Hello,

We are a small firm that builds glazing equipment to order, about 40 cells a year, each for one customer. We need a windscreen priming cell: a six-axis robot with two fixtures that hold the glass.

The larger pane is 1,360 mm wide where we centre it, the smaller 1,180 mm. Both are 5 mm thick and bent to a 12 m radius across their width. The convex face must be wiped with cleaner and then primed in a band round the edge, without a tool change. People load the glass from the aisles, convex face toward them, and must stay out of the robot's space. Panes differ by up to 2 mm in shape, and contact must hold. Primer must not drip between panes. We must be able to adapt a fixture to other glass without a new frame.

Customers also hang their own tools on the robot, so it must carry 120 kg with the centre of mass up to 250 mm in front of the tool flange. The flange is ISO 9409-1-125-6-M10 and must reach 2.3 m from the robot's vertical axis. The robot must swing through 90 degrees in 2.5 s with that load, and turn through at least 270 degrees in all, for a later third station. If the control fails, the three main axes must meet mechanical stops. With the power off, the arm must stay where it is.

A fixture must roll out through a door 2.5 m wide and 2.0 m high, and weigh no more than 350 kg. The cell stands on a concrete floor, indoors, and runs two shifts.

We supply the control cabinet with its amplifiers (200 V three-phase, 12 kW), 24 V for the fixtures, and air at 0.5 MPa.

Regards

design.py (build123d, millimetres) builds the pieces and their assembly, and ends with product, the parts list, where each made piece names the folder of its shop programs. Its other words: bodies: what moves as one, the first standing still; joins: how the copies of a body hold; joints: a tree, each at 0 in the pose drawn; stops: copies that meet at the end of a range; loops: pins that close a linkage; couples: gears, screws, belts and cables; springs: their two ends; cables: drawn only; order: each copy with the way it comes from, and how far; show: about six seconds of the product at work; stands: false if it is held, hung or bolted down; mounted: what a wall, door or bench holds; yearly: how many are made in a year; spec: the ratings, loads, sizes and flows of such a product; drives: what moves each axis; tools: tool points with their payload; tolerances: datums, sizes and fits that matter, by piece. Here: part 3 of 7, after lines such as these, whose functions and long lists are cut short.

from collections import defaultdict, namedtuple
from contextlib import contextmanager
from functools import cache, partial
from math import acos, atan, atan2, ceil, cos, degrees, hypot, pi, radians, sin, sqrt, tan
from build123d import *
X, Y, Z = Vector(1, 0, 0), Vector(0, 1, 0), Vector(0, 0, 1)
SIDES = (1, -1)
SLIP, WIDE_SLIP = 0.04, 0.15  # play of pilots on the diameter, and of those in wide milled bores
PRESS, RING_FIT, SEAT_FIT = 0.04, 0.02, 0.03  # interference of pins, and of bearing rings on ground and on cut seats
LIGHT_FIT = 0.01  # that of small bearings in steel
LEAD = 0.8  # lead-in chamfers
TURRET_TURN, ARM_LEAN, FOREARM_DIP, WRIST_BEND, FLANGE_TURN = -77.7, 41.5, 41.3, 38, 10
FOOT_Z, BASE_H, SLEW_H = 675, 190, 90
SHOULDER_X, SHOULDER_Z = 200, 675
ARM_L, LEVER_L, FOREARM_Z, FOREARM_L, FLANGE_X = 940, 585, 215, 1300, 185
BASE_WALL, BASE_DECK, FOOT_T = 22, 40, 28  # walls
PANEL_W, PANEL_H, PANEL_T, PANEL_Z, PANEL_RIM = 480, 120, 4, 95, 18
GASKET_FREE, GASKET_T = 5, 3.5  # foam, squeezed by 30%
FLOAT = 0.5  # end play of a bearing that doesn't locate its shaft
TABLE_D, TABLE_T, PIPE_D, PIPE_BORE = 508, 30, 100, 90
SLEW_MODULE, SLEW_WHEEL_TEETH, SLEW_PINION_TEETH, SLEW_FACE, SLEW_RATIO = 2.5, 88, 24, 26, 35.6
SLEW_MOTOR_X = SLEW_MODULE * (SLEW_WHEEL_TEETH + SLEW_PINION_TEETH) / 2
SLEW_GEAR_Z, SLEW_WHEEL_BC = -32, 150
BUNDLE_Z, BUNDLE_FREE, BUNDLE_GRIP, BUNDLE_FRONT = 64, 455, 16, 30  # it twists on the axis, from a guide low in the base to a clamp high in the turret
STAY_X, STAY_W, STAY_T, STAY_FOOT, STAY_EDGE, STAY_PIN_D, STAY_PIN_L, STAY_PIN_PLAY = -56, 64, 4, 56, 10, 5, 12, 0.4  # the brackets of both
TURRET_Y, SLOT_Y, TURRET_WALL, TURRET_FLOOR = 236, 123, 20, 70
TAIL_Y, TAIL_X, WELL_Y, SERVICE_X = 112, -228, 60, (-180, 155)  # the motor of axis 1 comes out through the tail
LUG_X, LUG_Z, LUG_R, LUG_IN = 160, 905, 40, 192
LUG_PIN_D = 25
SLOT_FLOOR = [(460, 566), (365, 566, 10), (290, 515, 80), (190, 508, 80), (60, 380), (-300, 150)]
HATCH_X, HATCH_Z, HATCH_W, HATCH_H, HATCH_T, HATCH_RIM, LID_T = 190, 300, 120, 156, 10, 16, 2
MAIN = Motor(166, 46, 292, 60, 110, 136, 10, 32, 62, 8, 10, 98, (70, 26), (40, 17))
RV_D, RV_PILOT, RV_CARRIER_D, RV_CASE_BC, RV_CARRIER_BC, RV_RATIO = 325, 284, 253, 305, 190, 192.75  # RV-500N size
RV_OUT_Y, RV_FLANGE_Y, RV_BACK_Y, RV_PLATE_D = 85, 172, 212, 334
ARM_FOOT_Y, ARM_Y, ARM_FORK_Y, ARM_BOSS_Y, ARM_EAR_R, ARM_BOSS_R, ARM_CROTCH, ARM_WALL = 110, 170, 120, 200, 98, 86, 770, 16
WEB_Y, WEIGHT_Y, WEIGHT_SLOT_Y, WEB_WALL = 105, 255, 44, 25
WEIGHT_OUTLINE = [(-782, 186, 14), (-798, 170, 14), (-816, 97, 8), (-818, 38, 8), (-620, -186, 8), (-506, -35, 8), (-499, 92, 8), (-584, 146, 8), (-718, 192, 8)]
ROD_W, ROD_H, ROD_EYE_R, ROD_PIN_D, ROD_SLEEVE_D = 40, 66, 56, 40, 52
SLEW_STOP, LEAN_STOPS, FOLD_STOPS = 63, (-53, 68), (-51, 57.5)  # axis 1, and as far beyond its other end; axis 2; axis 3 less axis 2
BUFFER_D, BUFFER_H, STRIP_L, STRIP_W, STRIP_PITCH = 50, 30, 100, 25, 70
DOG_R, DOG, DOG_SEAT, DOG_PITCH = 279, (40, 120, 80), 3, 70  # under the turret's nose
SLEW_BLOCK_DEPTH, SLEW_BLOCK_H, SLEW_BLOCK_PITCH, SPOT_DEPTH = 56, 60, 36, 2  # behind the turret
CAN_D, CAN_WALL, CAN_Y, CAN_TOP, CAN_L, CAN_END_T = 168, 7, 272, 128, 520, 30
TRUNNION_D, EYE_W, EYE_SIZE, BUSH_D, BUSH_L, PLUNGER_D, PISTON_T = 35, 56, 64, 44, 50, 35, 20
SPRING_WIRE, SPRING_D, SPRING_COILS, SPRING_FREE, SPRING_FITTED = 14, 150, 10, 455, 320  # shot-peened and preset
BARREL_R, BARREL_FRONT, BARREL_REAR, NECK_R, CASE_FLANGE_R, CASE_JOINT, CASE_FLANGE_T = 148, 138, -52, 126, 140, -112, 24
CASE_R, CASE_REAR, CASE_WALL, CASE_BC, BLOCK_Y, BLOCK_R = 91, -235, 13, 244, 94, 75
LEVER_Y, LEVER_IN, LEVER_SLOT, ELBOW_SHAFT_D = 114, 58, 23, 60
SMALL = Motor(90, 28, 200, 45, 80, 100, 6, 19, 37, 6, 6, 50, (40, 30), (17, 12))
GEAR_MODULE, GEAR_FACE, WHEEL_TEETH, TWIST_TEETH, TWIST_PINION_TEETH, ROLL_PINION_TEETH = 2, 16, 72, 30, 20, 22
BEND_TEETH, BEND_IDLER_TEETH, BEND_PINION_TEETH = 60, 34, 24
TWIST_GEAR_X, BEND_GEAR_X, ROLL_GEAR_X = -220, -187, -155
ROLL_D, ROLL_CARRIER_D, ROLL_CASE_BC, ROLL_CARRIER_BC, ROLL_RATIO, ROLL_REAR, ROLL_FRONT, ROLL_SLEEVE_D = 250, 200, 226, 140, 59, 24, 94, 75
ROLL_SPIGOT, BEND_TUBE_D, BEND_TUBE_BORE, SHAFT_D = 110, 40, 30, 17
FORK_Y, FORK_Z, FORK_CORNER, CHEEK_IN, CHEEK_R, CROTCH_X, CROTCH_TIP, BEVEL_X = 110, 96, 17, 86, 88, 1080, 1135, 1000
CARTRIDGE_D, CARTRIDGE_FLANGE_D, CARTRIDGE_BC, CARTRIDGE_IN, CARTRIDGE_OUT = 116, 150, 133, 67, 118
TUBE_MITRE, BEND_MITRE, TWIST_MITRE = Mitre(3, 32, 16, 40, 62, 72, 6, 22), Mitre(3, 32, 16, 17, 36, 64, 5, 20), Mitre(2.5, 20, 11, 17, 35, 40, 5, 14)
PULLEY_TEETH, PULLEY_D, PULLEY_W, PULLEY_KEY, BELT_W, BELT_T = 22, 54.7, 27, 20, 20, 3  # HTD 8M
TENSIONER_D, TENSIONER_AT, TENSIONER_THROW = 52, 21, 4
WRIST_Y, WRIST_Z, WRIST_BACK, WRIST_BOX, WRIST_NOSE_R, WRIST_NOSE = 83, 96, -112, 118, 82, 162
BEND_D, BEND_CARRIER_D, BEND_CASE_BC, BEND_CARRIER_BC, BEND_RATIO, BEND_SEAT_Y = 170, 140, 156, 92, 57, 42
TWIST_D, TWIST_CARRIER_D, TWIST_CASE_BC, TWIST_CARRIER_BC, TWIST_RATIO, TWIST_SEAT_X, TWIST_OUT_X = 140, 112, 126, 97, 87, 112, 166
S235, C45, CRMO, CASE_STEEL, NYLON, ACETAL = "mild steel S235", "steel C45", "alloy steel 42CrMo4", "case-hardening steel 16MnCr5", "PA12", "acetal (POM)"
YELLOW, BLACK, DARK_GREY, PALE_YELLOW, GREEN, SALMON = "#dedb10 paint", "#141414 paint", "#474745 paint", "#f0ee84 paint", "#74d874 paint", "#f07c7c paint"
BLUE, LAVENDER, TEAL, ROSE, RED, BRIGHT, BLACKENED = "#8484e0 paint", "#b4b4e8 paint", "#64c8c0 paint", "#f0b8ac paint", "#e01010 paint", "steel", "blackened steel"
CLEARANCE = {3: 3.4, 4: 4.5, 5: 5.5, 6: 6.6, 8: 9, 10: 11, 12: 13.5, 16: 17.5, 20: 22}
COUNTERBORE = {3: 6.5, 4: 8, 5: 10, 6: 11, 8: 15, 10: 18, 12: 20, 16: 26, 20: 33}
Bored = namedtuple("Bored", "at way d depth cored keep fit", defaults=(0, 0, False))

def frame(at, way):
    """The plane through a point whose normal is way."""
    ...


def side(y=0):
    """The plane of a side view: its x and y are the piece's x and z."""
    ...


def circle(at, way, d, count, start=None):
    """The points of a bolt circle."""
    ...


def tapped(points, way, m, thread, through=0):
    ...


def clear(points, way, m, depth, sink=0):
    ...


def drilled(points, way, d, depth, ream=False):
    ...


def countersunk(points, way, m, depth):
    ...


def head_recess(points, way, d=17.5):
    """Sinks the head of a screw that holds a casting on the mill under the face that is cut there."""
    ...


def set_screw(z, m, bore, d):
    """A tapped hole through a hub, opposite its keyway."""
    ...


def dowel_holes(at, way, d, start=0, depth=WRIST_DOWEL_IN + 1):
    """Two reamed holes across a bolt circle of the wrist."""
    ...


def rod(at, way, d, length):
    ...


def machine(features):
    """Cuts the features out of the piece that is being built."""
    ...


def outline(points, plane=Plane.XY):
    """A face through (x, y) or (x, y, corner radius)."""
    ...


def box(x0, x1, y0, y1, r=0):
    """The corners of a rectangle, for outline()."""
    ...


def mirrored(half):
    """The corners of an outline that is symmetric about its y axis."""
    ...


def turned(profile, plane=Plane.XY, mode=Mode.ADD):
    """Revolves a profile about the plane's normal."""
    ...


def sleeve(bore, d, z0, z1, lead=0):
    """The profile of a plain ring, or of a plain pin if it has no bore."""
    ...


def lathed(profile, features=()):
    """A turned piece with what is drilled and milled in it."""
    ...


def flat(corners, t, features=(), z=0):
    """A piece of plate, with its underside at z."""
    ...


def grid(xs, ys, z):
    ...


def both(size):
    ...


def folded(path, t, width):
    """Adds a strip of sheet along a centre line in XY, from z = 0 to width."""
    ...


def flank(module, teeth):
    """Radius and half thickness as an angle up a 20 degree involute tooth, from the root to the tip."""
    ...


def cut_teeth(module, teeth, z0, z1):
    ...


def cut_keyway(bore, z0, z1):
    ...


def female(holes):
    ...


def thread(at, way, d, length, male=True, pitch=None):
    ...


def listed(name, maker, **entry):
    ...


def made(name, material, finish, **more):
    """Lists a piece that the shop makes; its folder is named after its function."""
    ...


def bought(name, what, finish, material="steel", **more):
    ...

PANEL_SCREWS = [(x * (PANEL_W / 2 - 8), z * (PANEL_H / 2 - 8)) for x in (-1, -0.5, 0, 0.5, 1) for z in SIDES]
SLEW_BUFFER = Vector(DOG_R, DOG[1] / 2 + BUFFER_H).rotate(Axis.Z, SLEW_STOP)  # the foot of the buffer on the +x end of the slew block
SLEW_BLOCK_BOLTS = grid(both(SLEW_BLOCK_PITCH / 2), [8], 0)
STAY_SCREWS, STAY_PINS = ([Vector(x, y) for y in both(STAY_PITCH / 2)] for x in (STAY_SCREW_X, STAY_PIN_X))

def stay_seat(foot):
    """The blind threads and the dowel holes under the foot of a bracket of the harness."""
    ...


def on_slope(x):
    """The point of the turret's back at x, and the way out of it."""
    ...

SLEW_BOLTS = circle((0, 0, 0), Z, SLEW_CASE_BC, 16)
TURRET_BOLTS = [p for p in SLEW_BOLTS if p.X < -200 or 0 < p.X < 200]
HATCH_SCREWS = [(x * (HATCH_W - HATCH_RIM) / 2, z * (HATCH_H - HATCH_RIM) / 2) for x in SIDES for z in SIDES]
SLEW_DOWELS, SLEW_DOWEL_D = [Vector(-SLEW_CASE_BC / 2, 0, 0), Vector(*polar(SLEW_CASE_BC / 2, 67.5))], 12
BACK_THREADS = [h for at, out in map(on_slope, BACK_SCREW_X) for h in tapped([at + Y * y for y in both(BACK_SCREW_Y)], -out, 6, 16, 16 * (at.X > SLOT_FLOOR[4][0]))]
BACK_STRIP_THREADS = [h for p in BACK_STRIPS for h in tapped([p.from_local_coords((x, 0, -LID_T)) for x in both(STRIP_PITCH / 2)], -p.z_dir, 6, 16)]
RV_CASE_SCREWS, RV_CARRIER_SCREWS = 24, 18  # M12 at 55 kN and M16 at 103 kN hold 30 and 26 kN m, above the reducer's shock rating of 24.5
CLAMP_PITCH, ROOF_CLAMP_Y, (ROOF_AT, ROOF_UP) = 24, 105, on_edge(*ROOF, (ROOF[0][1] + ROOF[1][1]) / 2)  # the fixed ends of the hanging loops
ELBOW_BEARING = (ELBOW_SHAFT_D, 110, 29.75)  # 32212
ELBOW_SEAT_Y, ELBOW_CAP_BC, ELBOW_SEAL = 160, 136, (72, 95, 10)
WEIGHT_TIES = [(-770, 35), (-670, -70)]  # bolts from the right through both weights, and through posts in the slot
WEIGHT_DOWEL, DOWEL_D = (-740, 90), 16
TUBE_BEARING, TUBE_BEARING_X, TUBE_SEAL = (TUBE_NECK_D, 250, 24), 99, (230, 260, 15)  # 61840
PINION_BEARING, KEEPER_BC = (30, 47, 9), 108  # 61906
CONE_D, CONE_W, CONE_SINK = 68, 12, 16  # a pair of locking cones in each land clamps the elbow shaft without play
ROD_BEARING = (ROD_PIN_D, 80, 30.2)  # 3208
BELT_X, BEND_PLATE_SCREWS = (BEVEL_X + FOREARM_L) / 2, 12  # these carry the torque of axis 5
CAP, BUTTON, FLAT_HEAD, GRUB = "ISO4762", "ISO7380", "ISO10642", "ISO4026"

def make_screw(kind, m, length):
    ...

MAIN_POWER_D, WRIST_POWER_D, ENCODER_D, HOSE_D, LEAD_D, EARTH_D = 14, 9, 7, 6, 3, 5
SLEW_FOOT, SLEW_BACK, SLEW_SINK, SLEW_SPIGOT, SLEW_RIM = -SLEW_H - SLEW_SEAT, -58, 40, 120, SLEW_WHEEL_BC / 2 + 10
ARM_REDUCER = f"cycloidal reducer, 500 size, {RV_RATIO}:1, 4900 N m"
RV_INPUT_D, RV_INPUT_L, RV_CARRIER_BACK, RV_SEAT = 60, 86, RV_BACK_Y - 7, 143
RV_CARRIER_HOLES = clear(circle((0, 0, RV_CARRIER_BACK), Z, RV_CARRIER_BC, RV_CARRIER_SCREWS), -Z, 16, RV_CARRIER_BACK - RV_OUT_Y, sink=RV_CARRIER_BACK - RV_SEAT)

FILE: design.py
@bought("Arm reducer carrier", ARM_REDUCER, BRIGHT, grams=37000)
def make_arm_reducer_carrier():
    r, floor = (RV_CARRIER_D - WIDE_SLIP) / 2, TURRET_Y - RV_INPUT_L - 14
    return lathed([(0, RV_OUT_Y), (r, RV_OUT_Y, LEAD), (r, RV_CARRIER_BACK), (RV_INPUT_D / 2, RV_CARRIER_BACK, LEAD), (RV_INPUT_D / 2, floor), (0, floor)], RV_CARRIER_HOLES)


@bought("Arm reducer input gear", ARM_REDUCER, BRIGHT, grams=1200)
def make_arm_reducer_input():
    with BuildPart() as piece:
        r, floor = RV_INPUT_D / 2 - 0.05, MAIN.shaft_l + 0.5
        turned([(MAIN.shaft / 2, MAIN.shoulder), (r, MAIN.shoulder), (r, RV_INPUT_L, LEAD), (5.5, RV_INPUT_L), (5.5, floor), (MAIN.shaft / 2, floor)])
        cut_keyway(MAIN.shaft, MAIN.shoulder, floor)
    return piece.part


ROLL_REDUCER = f"hollow-shaft cycloidal reducer, 120 size, {ROLL_RATIO}:1, 1176 N m, main bearing for 3920 N m"
ROLL_INPUT_D, ROLL_SEAT, ROLL_INPUT_END = 100, ROLL_FRONT - 50, ROLL_FRONT - 5
ROLL_CASE_THREADS = tapped(circle((0, 0, ROLL_REAR), Z, ROLL_CASE_BC, 8), Z, 10, 24)
ROLL_CARRIER_HOLES = clear(circle((0, 0, ROLL_REAR + 6), Z, ROLL_CARRIER_BC, 12), Z, 10, ROLL_FRONT - ROLL_REAR - 6, sink=ROLL_SEAT - ROLL_REAR - 6)


@bought("Roll reducer case", ROLL_REDUCER, BLACK, grams=8500, threads=female(ROLL_CASE_THREADS))
def make_roll_reducer_case():
    bore, r = ROLL_CARRIER_D / 2 + 0.05, (ROLL_D - SEAT_FIT - WIDE_SLIP) / 2
    return lathed([(bore, ROLL_REAR), (r, ROLL_REAR, LEAD), (r, TUBE_BEARING_X - FLOAT), (r - 6, TUBE_BEARING_X - FLOAT), (r - 6, ROLL_FRONT - 2), (bore, ROLL_FRONT - 2)], ROLL_CASE_THREADS)


@bought("Roll reducer carrier", ROLL_REDUCER, BRIGHT, grams=9500)
def make_roll_reducer_carrier():
    r, bore, spigot, floor = (ROLL_CARRIER_D - SLIP) / 2, ROLL_INPUT_D / 2, (ROLL_SPIGOT - WIDE_SLIP) / 2, ROLL_INPUT_END + 0.1
    return lathed([(bore, ROLL_REAR + 6), (r, ROLL_REAR + 6), (r, ROLL_FRONT), (spigot, ROLL_FRONT), (spigot, ROLL_FRONT + 6, LEAD), (bore - 10, ROLL_FRONT + 6), (bore - 10, floor), (bore, floor)], ROLL_CARRIER_HOLES)


@bought("Roll reducer input", ROLL_REDUCER, BRIGHT, grams=1500)
def make_roll_reducer_input():
    with BuildPart() as piece:
        turned(sleeve(ROLL_SLEEVE_D, ROLL_INPUT_D - 0.1, ROLL_REAR, ROLL_INPUT_END, LEAD))
        cut_keyway(ROLL_SLEEVE_D, ROLL_REAR, ROLL_INPUT_END)
    return piece.part


BEND_REDUCER = f"cycloidal reducer, 60 size, {BEND_RATIO}:1, 600 N m"
BEND_INPUT_D, BEND_OUT_Y, BEND_IN_Y, CASE_SINK, COLLAR_Y = 50, CHEEK_IN - 1, 36, 7, CARTRIDGE_IN - 3
BEND_CASE_HOLES = clear(circle((0, 0, WRIST_Y), Z, BEND_CASE_BC, 12), -Z, 6, WRIST_Y - BEND_SEAT_Y, sink=CASE_SINK)
BEND_CARRIER_HOLES = tapped(circle((0, 0, BEND_OUT_Y), Z, BEND_CARRIER_BC, 8), -Z, 8, 20)
BEND_INPUT_SCREW = set_screw(COLLAR_Y - 4.5, 5, SHAFT_D, BEND_INPUT_D)


@bought("Bend reducer case", BEND_REDUCER, BLACK, grams=2200)
def make_bend_reducer_case():
    r, bore, hole = (BEND_D - WIDE_SLIP) / 2, BEND_CARRIER_D / 2 + 0.05, BEND_INPUT_D / 2 + 0.1
    return lathed([(hole, BEND_SEAT_Y), (r, BEND_SEAT_Y, 0.4), (r, WRIST_Y, 0.4), (bore, WRIST_Y), (bore, BEND_SEAT_Y + 4), (hole, BEND_SEAT_Y + 4)],
                  [*BEND_CASE_HOLES, *dowel_holes((0, 0, BEND_SEAT_Y), Z, BEND_CASE_BC)])


@bought("Bend reducer carrier", BEND_REDUCER, BRIGHT, grams=4800, threads=female(BEND_CARRIER_HOLES))
def make_bend_reducer_carrier():
    return lathed(sleeve(BEND_INPUT_D, BEND_CARRIER_D - SLIP, BEND_SEAT_Y + 4.1, BEND_OUT_Y, LEAD), [*BEND_CARRIER_HOLES, *dowel_holes((0, 0, BEND_OUT_Y), -Z, BEND_CARRIER_BC)])


@bought("Bend reducer input gear", BEND_REDUCER, BRIGHT, grams=400, threads=female(BEND_INPUT_SCREW))
def make_bend_reducer_input():
    with BuildPart() as piece:
        turned(sleeve(SHAFT_D, BEND_INPUT_D - 0.1, BEND_IN_Y, COLLAR_Y, LEAD))
        cut_keyway(SHAFT_D, BEND_IN_Y, COLLAR_Y)
        machine(BEND_INPUT_SCREW)
    return piece.part


TWIST_REDUCER = f"cycloidal reducer, 35 size, {TWIST_RATIO}:1, 340 N m"
TWIST_INPUT_D, TWIST_PILOT, MITRE_TIP, COLLAR_R = 40, 50, 20, 11
TWIST_CASE_HOLES = clear(circle((0, 0, WRIST_NOSE), Z, TWIST_CASE_BC, 8), -Z, 6, WRIST_NOSE - TWIST_SEAT_X, sink=CASE_SINK)
TWIST_CARRIER_HOLES = tapped(circle((0, 0, TWIST_OUT_X), Z, TWIST_CARRIER_BC, 6, 0), -Z, 8, 18)


@bought("Twist reducer case", TWIST_REDUCER, BLACK, grams=1900)
def make_twist_reducer_case():
    return lathed(sleeve(TWIST_CARRIER_D + 0.1, TWIST_D - WIDE_SLIP, TWIST_SEAT_X, WRIST_NOSE, 0.4), [*TWIST_CASE_HOLES, *dowel_holes((0, 0, TWIST_SEAT_X), Z, TWIST_CASE_BC, 90)])


@bought("Twist reducer carrier", TWIST_REDUCER, BRIGHT, grams=2800, threads=female(TWIST_CARRIER_HOLES))
def make_twist_reducer_carrier():
    r, back, floor = (TWIST_CARRIER_D - SLIP) / 2, TWIST_SEAT_X + 4, TWIST_OUT_X - 16
    return lathed([(TWIST_INPUT_D / 2, back, LEAD), (r, back), (r, TWIST_OUT_X), (TWIST_PILOT / 2, TWIST_OUT_X), (TWIST_PILOT / 2, TWIST_OUT_X - 6), (0, TWIST_OUT_X - 6), (0, floor),
                   (TWIST_INPUT_D / 2, floor)], [*TWIST_CARRIER_HOLES, *dowel_holes((0, 0, TWIST_OUT_X), -Z, TWIST_CARRIER_BC, 90)])


@bought("Twist reducer input shaft", TWIST_REDUCER, BRIGHT, grams=450)
def make_twist_reducer_input():
    r, back, floor = TWIST_INPUT_D / 2 - 0.05, TWIST_SEAT_X + FLOAT, TWIST_OUT_X - 16.1
    return lathed([(0, MITRE_TIP), (SHAFT_R, MITRE_TIP, LEAD), (SHAFT_R, TWIST_SEAT_X), (COLLAR_R, TWIST_SEAT_X), (COLLAR_R, back), (r, back), (r, floor, LEAD), (0, floor)], mitre_seat(TWIST_MITRE))


# Mitre gears, pulleys and belts


def mitre_key(g):
    return g.end - g.key / 2 - 2


def mitre_screw(g):
    return set_screw(g.end - g.screw + 0.5, g.screw, g.bore, g.hub)


def pyramid(corners, near, far):
    """What lies between two heights of the pyramid from the origin through corners at height 1."""
    ends = [[p * z for p in corners] for z in (near, far)]
    walls = [[ends[0][k - 1], ends[0][k], ends[1][k], ends[1][k - 1]] for k in range(len(corners))]
    return Solid(Shell([Face(Wire.make_polygon(points)) for points in ends + walls]))


def make_mitre(g):
    """A straight mitre gear with its apex at the origin; its teeth are those of the spur gear on its back cone."""
    r, step = g.module * g.teeth / 2, g.module / sqrt(2)
    cone = r * sqrt(2)
    toe = 1 - g.face / cone
    heel = lambda height, share=1: ((r + height * step) * share, (r - height * step) * share)
    rows = [(pi / 4 + atan(radius / cone - 1), half * sqrt(2)) for radius, half in flank(g.module, g.teeth * sqrt(2))]
    rows.append((rows[-1][0] + 0.02, rows[-1][1] / 2))
    gap = [Vector(*polar(tan(angle), s * (180 / g.teeth - degrees(half))), 1) for s in SIDES for angle, half in rows[::s]]
    with BuildPart() as piece:
        turned([(g.bore / 2, heel(-2, toe)[1]), heel(-2, toe), heel(1, toe), heel(1), heel(-3), (g.hub / 2, heel(-3)[1]), (g.hub / 2, g.end), (g.bore / 2, g.end)])
        cut_keyway(g.bore, 0, g.end)
        machine(mitre_screw(g))
        with PolarLocations(0, g.teeth, start_angle=180 / g.teeth):
            add(pyramid(gap, heel(2, toe)[1], heel(-3)[1]), mode=Mode.SUBTRACT)
    return piece.part


for name, g in (("Tube mitre gear", TUBE_MITRE), ("Bend mitre gear", BEND_MITRE), ("Twist mitre gear", TWIST_MITRE)):
    bought(name, f"hardened mitre gear, module {g.module}, {g.teeth} teeth, bore {g.bore} with keyway", BRIGHT, threads=female(mitre_screw(g)))(partial(make_mitre, g))

PULLEY_MID = CARTRIDGE_OUT + PULLEY_W / 2 + 0.5
PULLEY_SCREW, PULLEY_HUB_R = set_screw(PULLEY_MID, 5, SHAFT_D, PULLEY_D), 11
PULLEY = f"timing pulley HTD {PULLEY_TEETH}-8M-{BELT_W}, bore {SHAFT_D} with keyway"


@bought("Pulley", PULLEY, BRIGHT, threads=female(PULLEY_SCREW))
def make_pulley(outer_flange=True):
    low, high, r, half = CARTRIDGE_OUT + 1, CARTRIDGE_OUT + PULLEY_W, PULLEY_D / 2, BELT_W / 2 + 1.5
    rim = [(r, PULLEY_MID + half), (r + 3, PULLEY_MID + half), (r + 3, high)] if outer_flange else [(r, PULLEY_MID + half), (PULLEY_HUB_R, PULLEY_MID + half), (PULLEY_HUB_R, high)]
    with BuildPart() as piece:
        turned([(SHAFT_D / 2, CARTRIDGE_OUT), (PULLEY_HUB_R, CARTRIDGE_OUT), (PULLEY_HUB_R, low), (r + 3, low), (r + 3, PULLEY_MID - half), (r, PULLEY_MID - half), *rim, (SHAFT_D / 2, high)])
        with BuildSketch(Plane.XY.offset(PULLEY_MID - half)):
            with PolarLocations(r - 1, PULLEY_TEETH, start_angle=180 / PULLEY_TEETH):
                Circle(2.6)
        extrude(amount=2 * half, mode=Mode.SUBTRACT)
        cut_keyway(SHAFT_D, CARTRIDGE_OUT, high)
        machine(PULLEY_SCREW)
    return piece.part


@bought("Open pulley", f"{PULLEY}, with one flange", BRIGHT, threads=female(PULLEY_SCREW))
def make_open_pulley():
    """The belt slides onto this one from the side."""
    return make_pulley(outer_flange=False)


def belt_line(height):
    """Round both pulleys and under the tensioner, at a height above the pulleys."""
    half, r, back = FOREARM_L - BELT_X, PULLEY_D / 2 + height, TENSIONER_D / 2 + BELT_T - height
    x, y = polar(1, degrees(atan2(TENSIONER_AT, -half) - acos((r + back) / hypot(half, TENSIONER_AT))))
    with BuildLine() as line:
        Line((-half, -r), (half, -r))
        ThreePointArc((-back * x, TENSIONER_AT - back * y), (0, TENSIONER_AT - back), (back * x, TENSIONER_AT - back * y))
        for s in SIDES:
            ThreePointArc((s * half, -r), (s * (half + r), 0), (s * (half + r * x), r * y))
            Line((s * (half + r * x), r * y), (-s * back * x, TENSIONER_AT - back * y))
    return line.wire()


@bought("Belt", f"timing belt HTD 784-8M-{BELT_W}", "black rubber", "rubber CR")
def make_belt():
    section = Pos(0, 0, PULLEY_MID - BELT_W / 2) * Face(belt_line(BELT_T), [belt_line(0)])
    with BuildPart() as piece:
        extrude(section, BELT_W, dir=Z)
    return piece.part


TENSIONER = f"belt tension roller {TENSIONER_D} on sealed bearings, with an eccentric sleeve of {TENSIONER_THROW} throw"
TENSIONER_SPAN = (PULLEY_MID - BELT_W / 2 - 2, PULLEY_MID + BELT_W / 2 + 2)
TENSIONER_HOLE = clear([(TENSIONER_THROW, 0, TENSIONER_SPAN[1])], -Z, 10, TENSIONER_SPAN[1] - FORK_Y, sink=11.5)


@bought("Tensioner sleeve", TENSIONER, BRIGHT, grams=130)
def make_tensioner_sleeve():
    return lathed([(0, FORK_Y), (19, FORK_Y), (19, TENSIONER_SPAN[0] - 0.1), (15, TENSIONER_SPAN[0] - 0.1), (15, TENSIONER_SPAN[1]), (0, TENSIONER_SPAN[1])], TENSIONER_HOLE)


@bought("Tensioner roller", TENSIONER, BRIGHT, grams=200)
def make_tensioner_roller():
    return lathed(sleeve(30.1, TENSIONER_D, *TENSIONER_SPAN, 0.5))


# Axis 1: table, pipe, gears and stop


def gear(profile, module, teeth, span, bore=0, features=()):
    """A spur gear hobbed from a turned blank, with a keyway if its bore is named."""
    with BuildPart() as piece:
        turned(profile)
        if bore:
            cut_keyway(bore, min(p[1] for p in profile), max(p[1] for p in profile))
        machine(features)
        cut_teeth(module, teeth, *span)
    return piece.part


def tip(module, teeth):
    return module * (teeth / 2 + 1)


TABLE_BOLTS = [p for p in SLEW_BOLTS if p not in TURRET_BOLTS]
TABLE_BORES = [Bored((0, 0, TABLE_T), -Z, PIPE_D, TABLE_T, cored=PIPE_D - 8, fit=True), Bored((SLEW_MOTOR_X, 0, TABLE_T), -Z, MAIN.pilot, TABLE_T, cored=MAIN.pilot - 8, fit=True)]
TABLE_PLUGS = grid([-100], both(135), TABLE_T)  # grease in and out
CLAMP_FOOT = Plane(Pos(STAY_X, 0, TABLE_T))
TABLE_HOLES = [*tapped(TABLE_PLUGS, -Z, 10, 0, through=TABLE_T), *tapped(TABLE_BOLTS, Z, 12, 0, through=TABLE_T), *clear(TURRET_BOLTS, Z, 12, TABLE_T), *drilled(SLEW_DOWELS, Z, SLEW_DOWEL_D, TABLE_T, ream=True),
               *tapped(circle((SLEW_MOTOR_X, 0, 0), Z, MAIN.bc, 4), Z, MAIN.screw, 0, through=TABLE_T), *stay_seat(CLAMP_FOOT)]
TABLE_RECESSES = [*head_recess(TURRET_BOLTS, Z), *head_recess([p + Z * TABLE_T for p in TURRET_BOLTS], -Z)]


@made("Table", S235, YELLOW)
def make_table():
    return lathed(sleeve(0, TABLE_D, 0, TABLE_T), [*TABLE_BORES, *TABLE_HOLES, *TABLE_RECESSES])


PIPE_END, PIPE_SEAT = SLEW_FOOT - 5, (PIPE_D + 0.09) / 2
PIPE = [(PIPE_BORE / 2, PIPE_END, 2), (PIPE_D / 2, PIPE_END, 1.5), (PIPE_D / 2, -1), (PIPE_SEAT, 0), (PIPE_SEAT, TABLE_T), (PIPE_D / 2 + 4, TABLE_T), (PIPE_D / 2 + 4, TABLE_T + 5), (PIPE_BORE / 2, TABLE_T + 5, 2)]


@made("Cable pipe", C45, BRIGHT)
def make_cable_pipe():
    return lathed(PIPE)


# The bundle has four rows of three: main power, wrist power, main encoders and wrist encoders. Each row has its x, and its level on the way along the base's floor
BUNDLE_ROWS, BUNDLE_WEB = [(MAIN_POWER_D, -16, 7.5), (WRIST_POWER_D, 8, 27.5), (ENCODER_D, -3, 19), (ENCODER_D, 19, 36)], 3
Strand = namedtuple("Strand", "d at level")
BUNDLE = [Strand(d, Vector(x, column * (d + BUNDLE_WEB)), level) for d, x, level in BUNDLE_ROWS for column in (1, 0, -1)]
GUIDE_PLAY, GUIDE_LIP, BLOCK_PEG_Y = 0.6, 0.8, 24
BUNDLE_CLAMP_Z = BUNDLE_Z + BUNDLE_GRIP + BUNDLE_FREE - BASE_H - SLEW_H
BUNDLE_THREADS = tapped(grid([STAY_X], both(CLAMP_PITCH / 2), BUNDLE_GRIP / 2), X, 6, 14)


def bundle_block(play, lip=0):
    """A stack of bars round the bundle, with two pegs that place it on its bracket."""
    with BuildPart() as piece:
        extrude(outline(box(STAY_X, BUNDLE_FRONT, -STAY_W / 2, STAY_W / 2, 3)), BUNDLE_GRIP)
        machine([h for cable in BUNDLE for h in drilled([cable.at], Z, cable.d + play, BUNDLE_GRIP)])
        if lip:
            fillet([edge for face in piece.faces().filter_by(Plane.XY) for wire in face.inner_wires() for edge in wire.edges()], lip)
        for p in grid([STAY_X], both(BLOCK_PEG_Y), BUNDLE_GRIP / 2):
            turned([(0, 0), (STAY_PIN_D / 2, 0), (STAY_PIN_D / 2, STAY_T, LEAD), (0, STAY_T)], frame(p, -X))
        machine(BUNDLE_THREADS)
    return piece.part


@bought("Bundle clamp", "stacked split cable clamp for twelve cables of 7 to 14, with rubber and threaded inserts", "black plastic", "PA6", threads=female(BUNDLE_THREADS))
def make_bundle_clamp():
    return bundle_block(0)


@bought("Bundle guide", "stacked split cable guide for twelve cables of 7 to 14, with smooth round-lipped ways and threaded inserts", "black plastic", "PA6", threads=female(BUNDLE_THREADS))
def make_bundle_guide():
    """Keeps the foot of the bundle from turning, and lets it rise as the twist shortens it."""
    return bundle_block(GUIDE_PLAY, GUIDE_LIP)


STAY_FRAME = side(STAY_W / 2)
STAY_SCREW = listed("Screw with thread lock M6x16", partial(make_screw, CAP, 6, 16), bought=f"{CAP} M6x16 12.9", finish=BLACKENED)
CLAMP_REACH, GUIDE_REACH = BUNDLE_CLAMP_Z + BUNDLE_GRIP / 2 - TABLE_T, BASE_H - BASE_DECK - BUNDLE_Z - BUNDLE_GRIP / 2


def stay_path(reach):
    return [(-STAY_FOOT, STAY_T / 2), (-STAY_T / 2, STAY_T / 2), (-STAY_T / 2, reach + STAY_EDGE)]


def stay_holes(reach):
    """Those of the foot, and those of the head."""
    head = ([Vector(0, y, reach) for y in both(half)] for half in (CLAMP_PITCH / 2, BLOCK_PEG_Y))
    mouths = lambda points, out: [STAY_FRAME.to_local_coords(p + out * STAY_T) for p in points]
    return [[*clear(mouths(screws, out), way, 6, STAY_T), *drilled(mouths(pins, out), way, STAY_PIN_D + STAY_PIN_PLAY, STAY_T)]
            for (screws, pins), out, way in (((STAY_SCREWS, STAY_PINS), Z, -Y), (head, -X, X))]


def stay(reach):
    """An angle of sheet that holds a block of the bundle so far from its foot."""
    with BuildPart() as piece:
        folded(stay_path(reach), STAY_T, STAY_W)
        for holes in stay_holes(reach):
            machine(holes)
    return piece.part


@made("Clamp bracket", S235, YELLOW)
def make_clamp_bracket():
    return stay(CLAMP_REACH)


@made("Guide bracket", S235, DARK_GREY)
def make_guide_bracket():
    return stay(GUIDE_REACH)


SLEW_WEB = 16
SLEW_WHEEL_SPAN, SLEW_PINION_SPAN = (SLEW_GEAR_Z, SLEW_GEAR_Z + SLEW_FACE), (TABLE_T - SLEW_GEAR_Z - SLEW_FACE, MAIN.shaft_l + 0.5)
SLEW_WHEEL = [(SLEW_SPIGOT / 2, SLEW_GEAR_Z, LEAD), *((tip(SLEW_MODULE, SLEW_WHEEL_TEETH), z) for z in SLEW_WHEEL_SPAN), (SLEW_WHEEL_BC / 2 + 12, SLEW_WHEEL_SPAN[1]),
              (SLEW_WHEEL_BC / 2 + 12, SLEW_GEAR_Z + SLEW_WEB), (SLEW_SPIGOT / 2, SLEW_GEAR_Z + SLEW_WEB)]
SLEW_WHEEL_HOLES = clear(circle((0, 0, SLEW_GEAR_Z + SLEW_WEB), Z, SLEW_WHEEL_BC, 6), -Z, 8, SLEW_WEB)


@made("Slew wheel", CASE_STEEL, BRIGHT)
def make_slew_wheel():
    return gear(SLEW_WHEEL, SLEW_MODULE, SLEW_WHEEL_TEETH, SLEW_WHEEL_SPAN, features=SLEW_WHEEL_HOLES)


def pinion_blank(m, module, teeth, span, hub):
    """A pinion that bears on the shoulder of a motor's shaft, with its teeth over span."""
    end, r = max(span[1], m.shaft_l + 0.5), tip(module, teeth)
    nose = [(hub / 2, span[1]), (hub / 2, end)] if end > span[1] else []
    return [(m.shaft / 2, m.shoulder, LEAD), (hub / 2, m.shoulder), (hub / 2, span[0]), (r, span[0]), (r, span[1]), *nose, (m.shaft / 2, end)]


SLEW_PINION = pinion_blank(MAIN, SLEW_MODULE, SLEW_PINION_TEETH, SLEW_PINION_SPAN, 50)


@made("Slew pinion", CASE_STEEL, BRIGHT)
def make_slew_pinion():
    return gear(SLEW_PINION, SLEW_MODULE, SLEW_PINION_TEETH, SLEW_PINION_SPAN, MAIN.shaft)


DOG_HOLES = clear(grid([0], both(DOG_PITCH / 2), 0), Z, 16, DOG[2], sink=24)


@made("Slew dog", C45, BLACKENED)
def make_slew_dog():
    return flat(box(-DOG[0] / 2, DOG[0] / 2, -DOG[1] / 2, DOG[1] / 2), DOG[2], DOG_HOLES)


SLEW_BLOCK = mirrored([(SLEW_BUFFER.X + y / tan(radians(SLEW_STOP)), y, 4) for y in both(SLEW_BLOCK_DEPTH / 2)])
SLEW_BLOCK_HOLES = clear([(x, y, SLEW_BLOCK_H) for x, y, _ in SLEW_BLOCK_BOLTS], -Z, 20, SLEW_BLOCK_H)
SLEW_BLOCK_THREADS = [h for s in SIDES for h in tapped([(s * SLEW_BUFFER.X, 0, SLEW_BLOCK_H - BUFFER_D / 2 - 1)], Vector(-s * sin(radians(SLEW_STOP)), cos(radians(SLEW_STOP))), 8, 12)]


@made("Slew block", S235, DARK_GREY)
def make_slew_block():
    return flat(SLEW_BLOCK, SLEW_BLOCK_H, [*SLEW_BLOCK_HOLES, *SLEW_BLOCK_THREADS])


END_WASHER_T, SHAFT_WASHER_T = 5, 3
END_WASHER, SHAFT_WASHER = sleeve(CLEARANCE[10], 50, 0, END_WASHER_T, 0.5), sleeve(CLEARANCE[6], 28, 0, SHAFT_WASHER_T, 0.3)


@made("End washer", C45, BLACKENED)
def make_end_washer():
    return lathed(END_WASHER)


@made("Shaft washer", C45, BLACKENED)
def make_shaft_washer():
    return lathed(SHAFT_WASHER)


# Connector panel of the base, seen from outside

SOCKET_X, SOCKET_D, SOCKET_PITCH, SOCKET_FLANGE_T, BATTERY_X, BATTERY_BOX, BATTERY_PITCH = range(-190, 75, 66), 46, 46, 4, 162, (104, 76, 42), 86
BOARD_W, BOARD_H, BOARD_T, BOARD_PITCH, STANDOFF_H = 70, 50, 1.6, (60, 40), 10
SOCKET_SCREWS = [[(x + s * SOCKET_PITCH / 2, s * SOCKET_PITCH / 2, PANEL_T) for s in SIDES] for x in SOCKET_X]
BATTERY_SCREWS = [(BATTERY_X + s * BATTERY_PITCH / 2, 0, 0) for s in SIDES]
BOARD_SCREWS = grid(both(BOARD_PITCH[0] / 2), both(BOARD_PITCH[1] / 2), 0)
BATTERY_LEAD = (BATTERY_X, 33, 0)
RELIEF_POSTS, RELIEF_POST_L, RELIEF_T = [((a + b) / 2, -34, 0) for a, b in (SOCKET_X[:2], SOCKET_X[3:])], 100, 24  # the strain relief stands on the panel and comes out with it
HARNESS = [MAIN_POWER_D] * 3 + [WRIST_POWER_D] * 3 + [ENCODER_D] * 6 + [EARTH_D]
HARNESS_LANES = [*SOCKET_X[:3], *(SOCKET_X[3] + 16 * k for k in (-1, 0, 1)), *(SOCKET_X[4] + 12 * (k - 2.5) for k in range(6)), SOCKET_X[0] + 20]
HARNESS_HOLES = clear([(x, y, -RELIEF_T) for x, y, _ in RELIEF_POSTS], Z, 6, RELIEF_T)
RELIEF_POST_THREADS = [*tapped([(0, 0, 0)], -Z, 6, 15), *tapped([(0, 0, -RELIEF_POST_L)], Z, 6, 15)]
PANEL_FIXING = clear([(x, y, 0) for x, y in PANEL_SCREWS], Z, 5, PANEL_T)
PANEL_HOLES = [*PANEL_FIXING, *drilled(grid(SOCKET_X, [0], 0), Z, SOCKET_D + 1, PANEL_T), *tapped([p for pair in SOCKET_SCREWS for p in pair], -Z, 4, 0, through=PANEL_T),
               *clear(RELIEF_POSTS, Z, 6, PANEL_T), *clear(BATTERY_SCREWS, Z, 4, PANEL_T), *drilled([BATTERY_LEAD], Z, 7, PANEL_T), *tapped([(BATTERY_X + x, y, 0) for x, y, _ in BOARD_SCREWS], Z, 3, 0, through=PANEL_T)]
PANEL = box(-PANEL_W / 2, PANEL_W / 2, -PANEL_H / 2, PANEL_H / 2, 5)


@made("Connector panel", S235, DARK_GREY)
def make_connector_panel():
    return flat(PANEL, PANEL_T, PANEL_HOLES)


@made("Panel gasket", "foam", "black foam")
def make_panel_gasket():
    with BuildPart() as piece:
        extrude(outline(PANEL), GASKET_FREE)
        extrude(outline(box(PANEL_RIM - PANEL_W / 2, PANEL_W / 2 - PANEL_RIM, PANEL_RIM - PANEL_H / 2, PANEL_H / 2 - PANEL_RIM, 12)), GASKET_FREE, mode=Mode.SUBTRACT)
        machine([h._replace(depth=GASKET_FREE) for h in PANEL_FIXING])
    return piece.part


@bought("Harness clamp", "split strain relief for thirteen cables of 5 to 14, with rubber inserts", "black plastic", "PA6")
def make_harness_clamp():
    ways = [h for x, d in zip(HARNESS_LANES, HARNESS) for h in drilled([(x, 0, 0)], -Z, d, RELIEF_T)]
    return flat(box(min(HARNESS_LANES) - 14, max(HARNESS_LANES) + 12, RELIEF_POSTS[0][1] - 6, 14, 3), RELIEF_T, [*ways, *HARNESS_HOLES], -RELIEF_T)


@bought("Clamp post", f"hexagon spacer M6 x {RELIEF_POST_L}, female at both ends", "zinc steel", threads=female(RELIEF_POST_THREADS))
def make_clamp_post():
    with BuildPart() as piece:
        with BuildSketch():
            RegularPolygon(5, 6, major_radius=False)
        extrude(amount=-RELIEF_POST_L)
        machine(RELIEF_POST_THREADS)
    return piece.part


SOCKET_BACK = 25
SOCKET_NAMES = ["Power socket"] * 3 + ["Wrist socket", "Signal socket"]  # each keyed differently

@bought("Power socket", "keyed panel socket, 4 poles of 70 A 600 V and 2 of 10 A", "zinc steel", "zinc", grams=260)
@bought("Wrist socket", "keyed panel socket, 18 poles of 20 A 600 V", "zinc steel", "zinc", grams=240)
@bought("Signal socket", "keyed panel socket, 54 poles, shielded", "zinc steel", "zinc", grams=220)
def make_socket():
    r, a = SOCKET_D / 2, SOCKET_PITCH / 2
    with BuildPart() as piece:
        turned([(0, -SOCKET_BACK), (r, -SOCKET_BACK), (r, 26, 1), (r - 3, 26), (r - 3, 8), (0, 8)])
        extrude(outline(box(-a - 6, a + 6, -a - 6, a + 6, 5)), SOCKET_FLANGE_T)
        extrude(outline(box(-2, 2, r - 6, r - 1)), 26)
        machine(clear([(s * a, s * a, 0) for s in SIDES], Z, 4, SOCKET_FLANGE_T))
    return piece.part


BATTERY_THREADS = tapped([(x - BATTERY_X, 0, 0) for x, *_ in BATTERY_SCREWS], Z, 4, 10)


@bought("Battery box", "battery box with lid and 4 C cells, 6 V", "black plastic", "ABS", grams=380, threads=female(BATTERY_THREADS))
def make_battery_box():
    w, h, depth = BATTERY_BOX
    return flat(box(-w / 2, w / 2, -h / 2, h / 2, 6), depth, BATTERY_THREADS)


@bought("Board spacer", "hexagon spacer M3 x 10, male and female", "brass", "brass", threads=[*thread((0, 0, 0), -Z, 3, PANEL_T), *thread((0, 0, STANDOFF_H), -Z, 3, 7, False)])
def make_board_spacer():
    with BuildPart() as piece:
        with BuildSketch():
            RegularPolygon(2.75, 6, major_radius=False)
        extrude(amount=STANDOFF_H)
        machine(drilled([(0, 0, STANDOFF_H)], -Z, 3, 7))
        add(rod((0, 0, 0), -Z, 3, PANEL_T))
    return piece.part


@made("Backup board", "FR4", "green")
def make_backup_board():
    """Feeds the six encoders from the battery; its 0.47 F bridge a change of cells for 13 minutes."""
    return flat(box(-BOARD_W / 2, BOARD_W / 2, -BOARD_H / 2, BOARD_H / 2), BOARD_T, drilled(BOARD_SCREWS, Z, 3.2, BOARD_T))


# Turret fittings

HATCH = box(-HATCH_W / 2, HATCH_W / 2, -HATCH_H / 2, HATCH_H / 2, 4)
HATCH_FIXING = clear([(x, y, 0) for x, y in HATCH_SCREWS], Z, 5, HATCH_T)


@made("Hatch lid", S235, BLACK)
def make_hatch_lid():
    return flat(HATCH, LID_T, HATCH_FIXING)


@made("Hatch frame", S235, YELLOW)
def make_hatch_frame():
    w, h = HATCH_W / 2 - HATCH_RIM, HATCH_H / 2 - HATCH_RIM
    with BuildPart() as piece:
        extrude(outline(HATCH), HATCH_T)
        extrude(outline(box(-w, w, -h, h, 5)), HATCH_T, mode=Mode.SUBTRACT)
        machine(HATCH_FIXING)
    return piece.part


def beside_slope(x, height):
    at, out = on_slope(x)
    return (at + out * height).X, (at + out * height).Z


(KNEE_AT, LOW_OUT), HIGH_OUT = on_slope(SLOT_FLOOR[4][0]), on_slope(SERVICE_X[1])[1]
KNEE_OUT = (LOW_OUT + HIGH_OUT) / (1 + LOW_OUT.dot(HIGH_OUT))
BACK_PATH = [beside_slope(TAIL_X + 4, LID_T / 2), tuple(KNEE_AT + KNEE_OUT * LID_T / 2)[::2], beside_slope(SERVICE_X[1] + 12, LID_T / 2)]
BACK_FRAME = side(TAIL_Y)
BACK_HOLES, BACK_STRIP_HOLES = ([clear([BACK_FRAME.to_local_coords(h.at - h.way * LID_T)], (h.way.X, h.way.Z, 0), 6, LID_T)[0] for h in holes] for holes in (BACK_THREADS, BACK_STRIP_THREADS))


@made("Back cover", S235, YELLOW)
def make_back_cover():
    with BuildPart() as piece:
        folded(BACK_PATH, LID_T, 2 * TAIL_Y)
        machine([*BACK_HOLES, *BACK_STRIP_HOLES])
    return piece.part


PLATE_T, PLATE_SINK, PLATE_PLUGS = 30, 13, grid(both(110), [0], TURRET_Y)
PLATE_BACK = TURRET_Y - PLATE_T
MOTOR_PLATE = sleeve(0, RV_PLATE_D - 3, PLATE_BACK, TURRET_Y)
MOTOR_PLATE_BORES = [Bored((0, 0, PLATE_BACK), Z, RV_PLATE_D + 24, RV_BACK_Y - PLATE_BACK, keep=RV_CARRIER_D, fit=True), Bored((0, 0, PLATE_BACK), Z, MAIN.pilot, PLATE_T, cored=MAIN.pilot - 8, fit=True)]
MOTOR_PLATE_THREADS = tapped([*circle((0, 0, TURRET_Y), Z, MAIN.bc, 4), *PLATE_PLUGS], -Z, MAIN.screw, 0, through=PLATE_T)
MOTOR_PLATE_HOLES = clear(circle((0, 0, TURRET_Y), Z, RV_CASE_BC, RV_CASE_SCREWS), -Z, 12, TURRET_Y - RV_BACK_Y, sink=PLATE_SINK)


@made("Motor plate", S235, YELLOW)
def make_motor_plate():
    return lathed(MOTOR_PLATE, [*MOTOR_PLATE_BORES, *MOTOR_PLATE_THREADS, *MOTOR_PLATE_HOLES])  # closes the reducer's bore flush with the turret's side


# Counterweight, rod and pins

WEIGHT_T, LIFTING_THREAD = WEIGHT_Y - WEB_Y, (-818, 67)  # for an eyebolt
WEIGHT_BEVEL, WEIGHT_BEVEL_HEADING, WEIGHT_BEVEL_SLOPE = 35, 45, 25  # keeps the weight off the balancer's can until the crank has landed on the lower arm


def weight_holes(s):
    """The pin's screw goes through, and the dowel lies in the face toward the crank; the tie bolts pass the right weight and end in the left."""
    ties = [(x, y, WEIGHT_T) for x, y in WEIGHT_TIES]
    return [*clear([(-LEVER_L, 0, 0)], Z, 16, WEIGHT_T), *drilled([(*WEIGHT_DOWEL, WEIGHT_T * (s > 0))], -Z * s, DOWEL_D, 22, ream=True),
            *(tapped(ties, -Z, 16, 44) if s > 0 else clear(ties, -Z, 16, WEIGHT_T)), *tapped([(*LIFTING_THREAD, WEIGHT_T / 2)], X, 16, 30)]


def weight_bevel(s):
    """The plane that takes the front corner off the outer face; its normal points out of the weight."""
    corner, way = Vector(*max(WEIGHT_OUTLINE)[:2], WEIGHT_T * (s < 0)), Vector(*polar(1, WEIGHT_BEVEL_HEADING))
    return Plane(corner - way * WEIGHT_BEVEL, way.cross(Z), way - Z * s * tan(radians(WEIGHT_BEVEL_SLOPE)))


def counterweight(s):
    with BuildPart() as piece:
        extrude(outline(WEIGHT_OUTLINE), WEIGHT_T)
        split(bisect_by=weight_bevel(s), keep=Keep.BOTTOM)
        machine(weight_holes(s))
    return piece.part


@made("Left weight", S235, YELLOW)
def make_left_weight():
    return counterweight(1)


@made("Right weight", S235, YELLOW)
def make_right_weight():
    return counterweight(-1)


ROD_SHOULDER = (ROD_W - ROD_BEARING[2]) / 2
ROD_SCALLOP_R, ROD_SCALLOP_DEPTH, ROD_SCALLOP_AT = 150, 19, ARM_L - 155  # clears the lowest wrist motor when the arm is folded
ROD_BORES = [cut for y in (0, ARM_L) for cut in (Bored((0, y, ROD_W / 2), -Z, ROD_BEARING[1] - SEAT_FIT, ROD_W - ROD_SHOULDER, cored=ROD_BEARING[1] - 14, fit=True),
                                                 Bored((0, y, ROD_SHOULDER - ROD_W / 2), -Z, ROD_BEARING[1] - 8, ROD_SHOULDER, cored=ROD_BEARING[1] - 14))]


def rod_blank():
    with BuildSketch() as sketch:
        with Locations((0, ARM_L / 2)):
            Rectangle(ROD_H, ARM_L)
        with Locations((0, 0), (0, ARM_L)):
            Circle(ROD_EYE_R)
        fillet([v for v in sketch.vertices() if abs(abs(v.X) - ROD_H / 2) < 0.01], 60)
        with Locations((ROD_H / 2 - ROD_SCALLOP_DEPTH + ROD_SCALLOP_R, ROD_SCALLOP_AT)):
            Circle(ROD_SCALLOP_R, mode=Mode.SUBTRACT)
        Rectangle(2 * ROD_EYE_R - 6, 3 * ARM_L, mode=Mode.INTERSECT)  # flats for the vises
    return sketch.sketch.face()


@made("Link rod", S235, YELLOW)
def make_link_rod():
    with BuildPart() as piece:
        extrude(rod_blank(), ROD_W / 2, both=True)
        machine(ROD_BORES)
    return piece.part


PIN_END, CUP_T, CUP_FLOOR = WEB_Y - 0.2, 20, 4
ROD_PIN = sleeve(0, ROD_PIN_D + RING_FIT, -PIN_END, PIN_END, LEAD)
ROD_PIN_HOLES = [h for s in SIDES for h in tapped([(0, 0, s * PIN_END)], -Z * s, 16, 32)]
ROD_SPACER = sleeve(ROD_PIN_D + SLIP, ROD_SLEEVE_D + SEAT_FIT, ROD_BEARING[2] / 2, WEB_Y, 0.5)  # through the crank; the pin's screws clamp the ring between both
PIN_CUP = [(CLEARANCE[16] / 2, 0), (28, 0), (28, CUP_T, 2), (COUNTERBORE[16] / 2, CUP_T), (COUNTERBORE[16] / 2, CUP_FLOOR), (CLEARANCE[16] / 2, CUP_FLOOR)]
CUP_BOSS_D, CUP_BOSS_L = ROD_PIN_D - 0.5, LEVER_Y - WEB_Y - 1  # carries the screw's head over the lever's bore, and ends short of the pin
LEVER_CUP = [(CLEARANCE[16] / 2, -CUP_BOSS_L), (CUP_BOSS_D / 2, -CUP_BOSS_L, LEAD), (CUP_BOSS_D / 2, 0), *PIN_CUP[1:]]


@made("Rod pin", CRMO, BRIGHT)
def make_rod_pin():
    return lathed(ROD_PIN, ROD_PIN_HOLES)


@made("Rod spacer", C45, BLACKENED)
def make_rod_spacer():
    return lathed(ROD_SPACER)


@made("Pin cup", C45, BLACKENED)
def make_pin_cup():
    return lathed(PIN_CUP)


@made("Lever cup", C45, BLACKENED)
def make_lever_cup():
    return lathed(LEVER_CUP)


# Elbow pivot

SHAFT_END, CAP_T, EYE_IN, EYE_OUT = ELBOW_SEAT_Y + ELBOW_BEARING[2], 15, CAN_Y - EYE_W / 2 - 0.5, CAN_Y + EYE_W / 2 + 0.5
SHAFT_FACE, SHAFT_PLATE_T, SHAFT_PLATE_BC = SHAFT_END - 2, 12, 36  # each end plate presses the inner ring and the spacer on the cones with 45 kN
ELBOW_SHAFT = sleeve(0, ELBOW_SHAFT_D + RING_FIT, -SHAFT_FACE, SHAFT_FACE, 1)
ELBOW_SHAFT_HOLES = [h for s in SIDES for h in tapped(circle((0, 0, s * SHAFT_FACE), Z, SHAFT_PLATE_BC, 3, 0), -Z * s, 10, 25)]
SHAFT_PLATE = sleeve(0, ELBOW_SEAL[0], SHAFT_END, SHAFT_END + SHAFT_PLATE_T, 0.5)
SHAFT_PLATE_HOLES = countersunk(circle((0, 0, SHAFT_END + SHAFT_PLATE_T), Z, SHAFT_PLATE_BC, 3, 0), -Z, 10, SHAFT_PLATE_T)
CONE_FACE, SPACER_BORE_R, SPACER_NOSE_R = BLOCK_Y - CONE_SINK + CONE_W, (ELBOW_SHAFT_D + 0.1) / 2, (CONE_D - 0.2) / 2
ELBOW_SPACER = [(SPACER_BORE_R, CONE_FACE, 0.3), (SPACER_NOSE_R, CONE_FACE, 0.3), (SPACER_NOSE_R, BLOCK_Y + 2), (ELBOW_SEAL[0] / 2, BLOCK_Y + 2, LEAD),
                (ELBOW_SEAL[0] / 2, ELBOW_SEAT_Y, LEAD), (SPACER_BORE_R, ELBOW_SEAT_Y, LEAD)]
JOURNAL = [(21, EYE_IN), (TRUNNION_D / 2 - 0.03, EYE_IN), (TRUNNION_D / 2 - 0.03, EYE_OUT, LEAD), (0, EYE_OUT)]
JOURNAL_HOLE = tapped([(0, 0, EYE_OUT)], -Z, 10, 20)
CAP_FACE, CAP_PILOT = ARM_BOSS_Y + CAP_T, (ELBOW_BEARING[1] - WIDE_SLIP) / 2
SHIM_T = 1
CAP_ROOM_R, CAP_ROOM_END = ELBOW_SEAL[0] / 2 + 3, SHAFT_END + SHAFT_PLATE_T + 2
ELBOW_CAP = [(0, CAP_ROOM_END), (CAP_ROOM_R, CAP_ROOM_END), (CAP_ROOM_R, SHAFT_END + 4), (CAP_PILOT - 7, SHAFT_END + 4), (CAP_PILOT - 7, SHAFT_END + SHIM_T),
             (CAP_PILOT, SHAFT_END + SHIM_T, LEAD), (CAP_PILOT, ARM_BOSS_Y), (80, ARM_BOSS_Y), (80, CAP_FACE, 1), (21, CAP_FACE), *JOURNAL]
ELBOW_CAP_HOLES = clear(circle((0, 0, CAP_FACE), Z, ELBOW_CAP_BC, 6), -Z, 10, CAP_T, sink=10)
LUG_PIN_HOLES = [*JOURNAL_HOLE, *tapped([(0, 0, LUG_IN + 1)], Z, 10, 18)]
LUG_PIN = [(0, LUG_IN + 1), ((LUG_PIN_D + PRESS) / 2, LUG_IN + 1, 1), ((LUG_PIN_D + PRESS) / 2, TURRET_Y), (21, TURRET_Y), *JOURNAL]


@made("Elbow shaft", CRMO, BRIGHT)
def make_elbow_shaft():
    return lathed(ELBOW_SHAFT, ELBOW_SHAFT_HOLES)


@made("Elbow end plate", CRMO, BRIGHT)
def make_elbow_end_plate():
    return lathed(SHAFT_PLATE, SHAFT_PLATE_HOLES)


@bought("Locking cones", f"slit conical clamping ring pair (locking element) {ELBOW_SHAFT_D} x {CONE_D} x {CONE_W}", BRIGHT)
def make_locking_cones():
    with BuildPart() as piece:
        turned(sleeve(ELBOW_SHAFT_D + RING_FIT, CONE_D, CONE_FACE - CONE_W, CONE_FACE))
        extrude(outline(box(0, CONE_D, -0.5, 0.5)), BLOCK_Y, mode=Mode.SUBTRACT)
    return piece.part


@made("Elbow spacer", C45, BRIGHT)
def make_elbow_spacer():
    return lathed(ELBOW_SPACER)


@made("Elbow cap", CRMO, BLACKENED)
def make_elbow_cap():
    return lathed(ELBOW_CAP, [*JOURNAL_HOLE, *ELBOW_CAP_HOLES])


@made("Lug pin", CRMO, BLACKENED)
def make_lug_pin():
    return lathed(LUG_PIN, LUG_PIN_HOLES)


@bought("Elbow shim", f"laminated shim 96 x 109.5 x 1.5, peeled to about {SHIM_T} to set the preload", BRIGHT)
def make_elbow_shim():
    return lathed(sleeve(96, 109.5, SHAFT_END, SHAFT_END + SHIM_T))


# Spring balancer: it hangs from the elbow axis at the origin, with the turret's lug toward -z

TO_ELBOW = Vector(SHOULDER_X - LUG_X, 0, SHOULDER_Z - LUG_Z) + Vector(0, 0, ARM_L).rotate(Axis.Y, ARM_LEAN)
LUG_AT, CAN_BORE, CAN_FOOT, SPRING_BOSS = -TO_ELBOW.length, CAN_D - 2 * CAN_WALL, -CAN_TOP - CAN_L, SPRING_D / 2 - SPRING_WIRE - 2
SPRING_FOOT = CAN_FOOT + CAN_END_T
PISTON_Z, HEAD_Z, PLUNGER_L = SPRING_FOOT + SPRING_FITTED, -CAN_TOP - 12, 462
CAN_RIM, CAN_SCREW_Z = CAN_FOOT + 5, CAN_FOOT + 17  # a jack nut on a stud in the plunger draws the end home, and takes the spring's load before it is opened
CAN_WAYS = [Vector(*polar(1, a)) for a in (45, 135, 225, 315)]
CAN_HOLES = [h for way in CAN_WAYS for h in clear([way * CAN_D / 2 + Z * CAN_SCREW_Z], -way, 10, CAN_WALL + 1)]
CAN_HEAD = [(0, HEAD_Z - 6), (CAN_BORE / 2 - 0.5, HEAD_Z - 6, 1), (CAN_BORE / 2 - 0.5, HEAD_Z), (CAN_D / 2, HEAD_Z), (CAN_D / 2, -CAN_TOP, 1), (0, -CAN_TOP)]
CAN_END = [(BUSH_D / 2, CAN_FOOT, LEAD), (CAN_D / 2, CAN_FOOT, 1), (CAN_D / 2, CAN_RIM), (CAN_BORE / 2 - 0.4, CAN_RIM), (CAN_BORE / 2 - 0.4, SPRING_FOOT, 1), (SPRING_BOSS, SPRING_FOOT), (SPRING_BOSS, CAN_FOOT + EYE_W, 3), (BUSH_D / 2, CAN_FOOT + EYE_W)]
CAN_END_HOLES = [*[h for way in CAN_WAYS for h in tapped([way * (CAN_BORE / 2 - 0.4) + Z * CAN_SCREW_Z], -way, 10, 20)], *drilled([(36, 0, CAN_FOOT)], Z, 8, EYE_W)]  # with a vent
PISTON = [(CLEARANCE[16] / 2, -10), (SPRING_BOSS, -10, 3), (SPRING_BOSS, 0), (CAN_BORE / 2 - 1, 0, 1), (CAN_BORE / 2 - 1, PISTON_T, 1), (CLEARANCE[16] / 2, PISTON_T)]
PLUNGER_TOP = PISTON_Z - 10
PLUNGER_FOOT = PLUNGER_TOP - PLUNGER_L
PLUNGER_HOLES = [*tapped([(0, 0, PLUNGER_TOP)], -Z, 16, 34), *tapped([(0, 0, PLUNGER_FOOT)], Z, 16, 34)]
EYE_BORE = [Bored((0, EYE_W / 2, 0), -Y, BUSH_D, EYE_W, fit=True)]
EYE_NECK = PLUNGER_FOOT - LUG_AT
EYE_HOLE = tapped([(0, 0, EYE_NECK)], -Z, 16, 0, through=EYE_NECK - BUSH_D / 2 + 2)


@made("Can", S235, YELLOW)
def make_can():
    return lathed(sleeve(CAN_BORE, CAN_D, CAN_RIM, HEAD_Z), CAN_HOLES)


@made("Can head", S235, YELLOW)
def make_can_head():
    return lathed(CAN_HEAD)


@made("Can end", S235, YELLOW)
def make_can_end():
    return lathed(CAN_END, CAN_END_HOLES)


def eye(low, high, holes=()):
    return flat(box(-EYE_SIZE / 2, EYE_SIZE / 2, -EYE_W / 2, EYE_W / 2), high - low, [*EYE_BORE, *holes], low)


@made("Can eye", S235, YELLOW)
def make_can_eye():
    return eye(-CAN_TOP, EYE_SIZE / 2)


@made("Plunger eye", S235, YELLOW)
def make_plunger_eye():
    return eye(-EYE_SIZE / 2, EYE_NECK, EYE_HOLE)


@made("Plunger", C45, BRIGHT)
def make_plunger():
    return lathed(sleeve(0, PLUNGER_D - 0.06, PLUNGER_FOOT, PLUNGER_TOP), PLUNGER_HOLES)


@made("Piston", S235, BRIGHT)
def make_piston():
    return lathed(PISTON)


@made("Balancer spring", "spring steel", BRIGHT)
def make_balancer_spring():
    return lathed(sleeve(SPRING_D - 2 * SPRING_WIRE, SPRING_D, 0, SPRING_FITTED))


@bought("Bush", f"self-lubricating bronze bush {TRUNNION_D} x {BUSH_D} x {BUSH_L}", "bronze", "bronze")
def make_bush():
    return lathed(sleeve(TRUNNION_D, BUSH_D + 0.05, -BUSH_L / 2, BUSH_L / 2, 0.5))


# Wrist gears and shafts, along z as they lie along the forearm


def gear_span(x, origin=0):
    return x - origin, x + GEAR_FACE - origin


TWIST_PINION = pinion_blank(SMALL, GEAR_MODULE, TWIST_PINION_TEETH, gear_span(TWIST_GEAR_X, CASE_REAR), 32)
BEND_PINION = pinion_blank(SMALL, GEAR_MODULE, BEND_PINION_TEETH, gear_span(BEND_GEAR_X, CASE_REAR), 34)
NOSE_R, NOSE_SPAN = (PINION_BEARING[0] + LIGHT_FIT) / 2, (CASE_JOINT - CASE_REAR - FLOAT, CASE_JOINT - CASE_REAR + PINION_BEARING[2])  # the roll pinion's far end runs in a bearing in the housing
ROLL_PINION = [*pinion_blank(SMALL, GEAR_MODULE, ROLL_PINION_TEETH, gear_span(ROLL_GEAR_X, CASE_REAR), 34)[:-1],
               (17, gear_span(ROLL_GEAR_X, CASE_REAR)[1]), (17, NOSE_SPAN[0]), (NOSE_R, NOSE_SPAN[0]), (NOSE_R, NOSE_SPAN[1], LEAD), (SMALL.shaft / 2, NOSE_SPAN[1])]
ROLL_PINION_SCREW = set_screw(22, 6, SMALL.shaft, 34)


@made("Twist pinion", CASE_STEEL, BRIGHT)
def make_twist_pinion():
    return gear(TWIST_PINION, GEAR_MODULE, TWIST_PINION_TEETH, gear_span(TWIST_GEAR_X, CASE_REAR), SMALL.shaft)


@made("Bend pinion", CASE_STEEL, BRIGHT)
def make_bend_pinion():
    return gear(BEND_PINION, GEAR_MODULE, BEND_PINION_TEETH, gear_span(BEND_GEAR_X, CASE_REAR), SMALL.shaft)


@made("Roll pinion", CASE_STEEL, BRIGHT)
def make_roll_pinion():
    return gear(ROLL_PINION, GEAR_MODULE, ROLL_PINION_TEETH, gear_span(ROLL_GEAR_X, CASE_REAR), SMALL.shaft, ROLL_PINION_SCREW)


Wheel = namedtuple("Wheel", "teeth x end bore hub collar relief screw key")
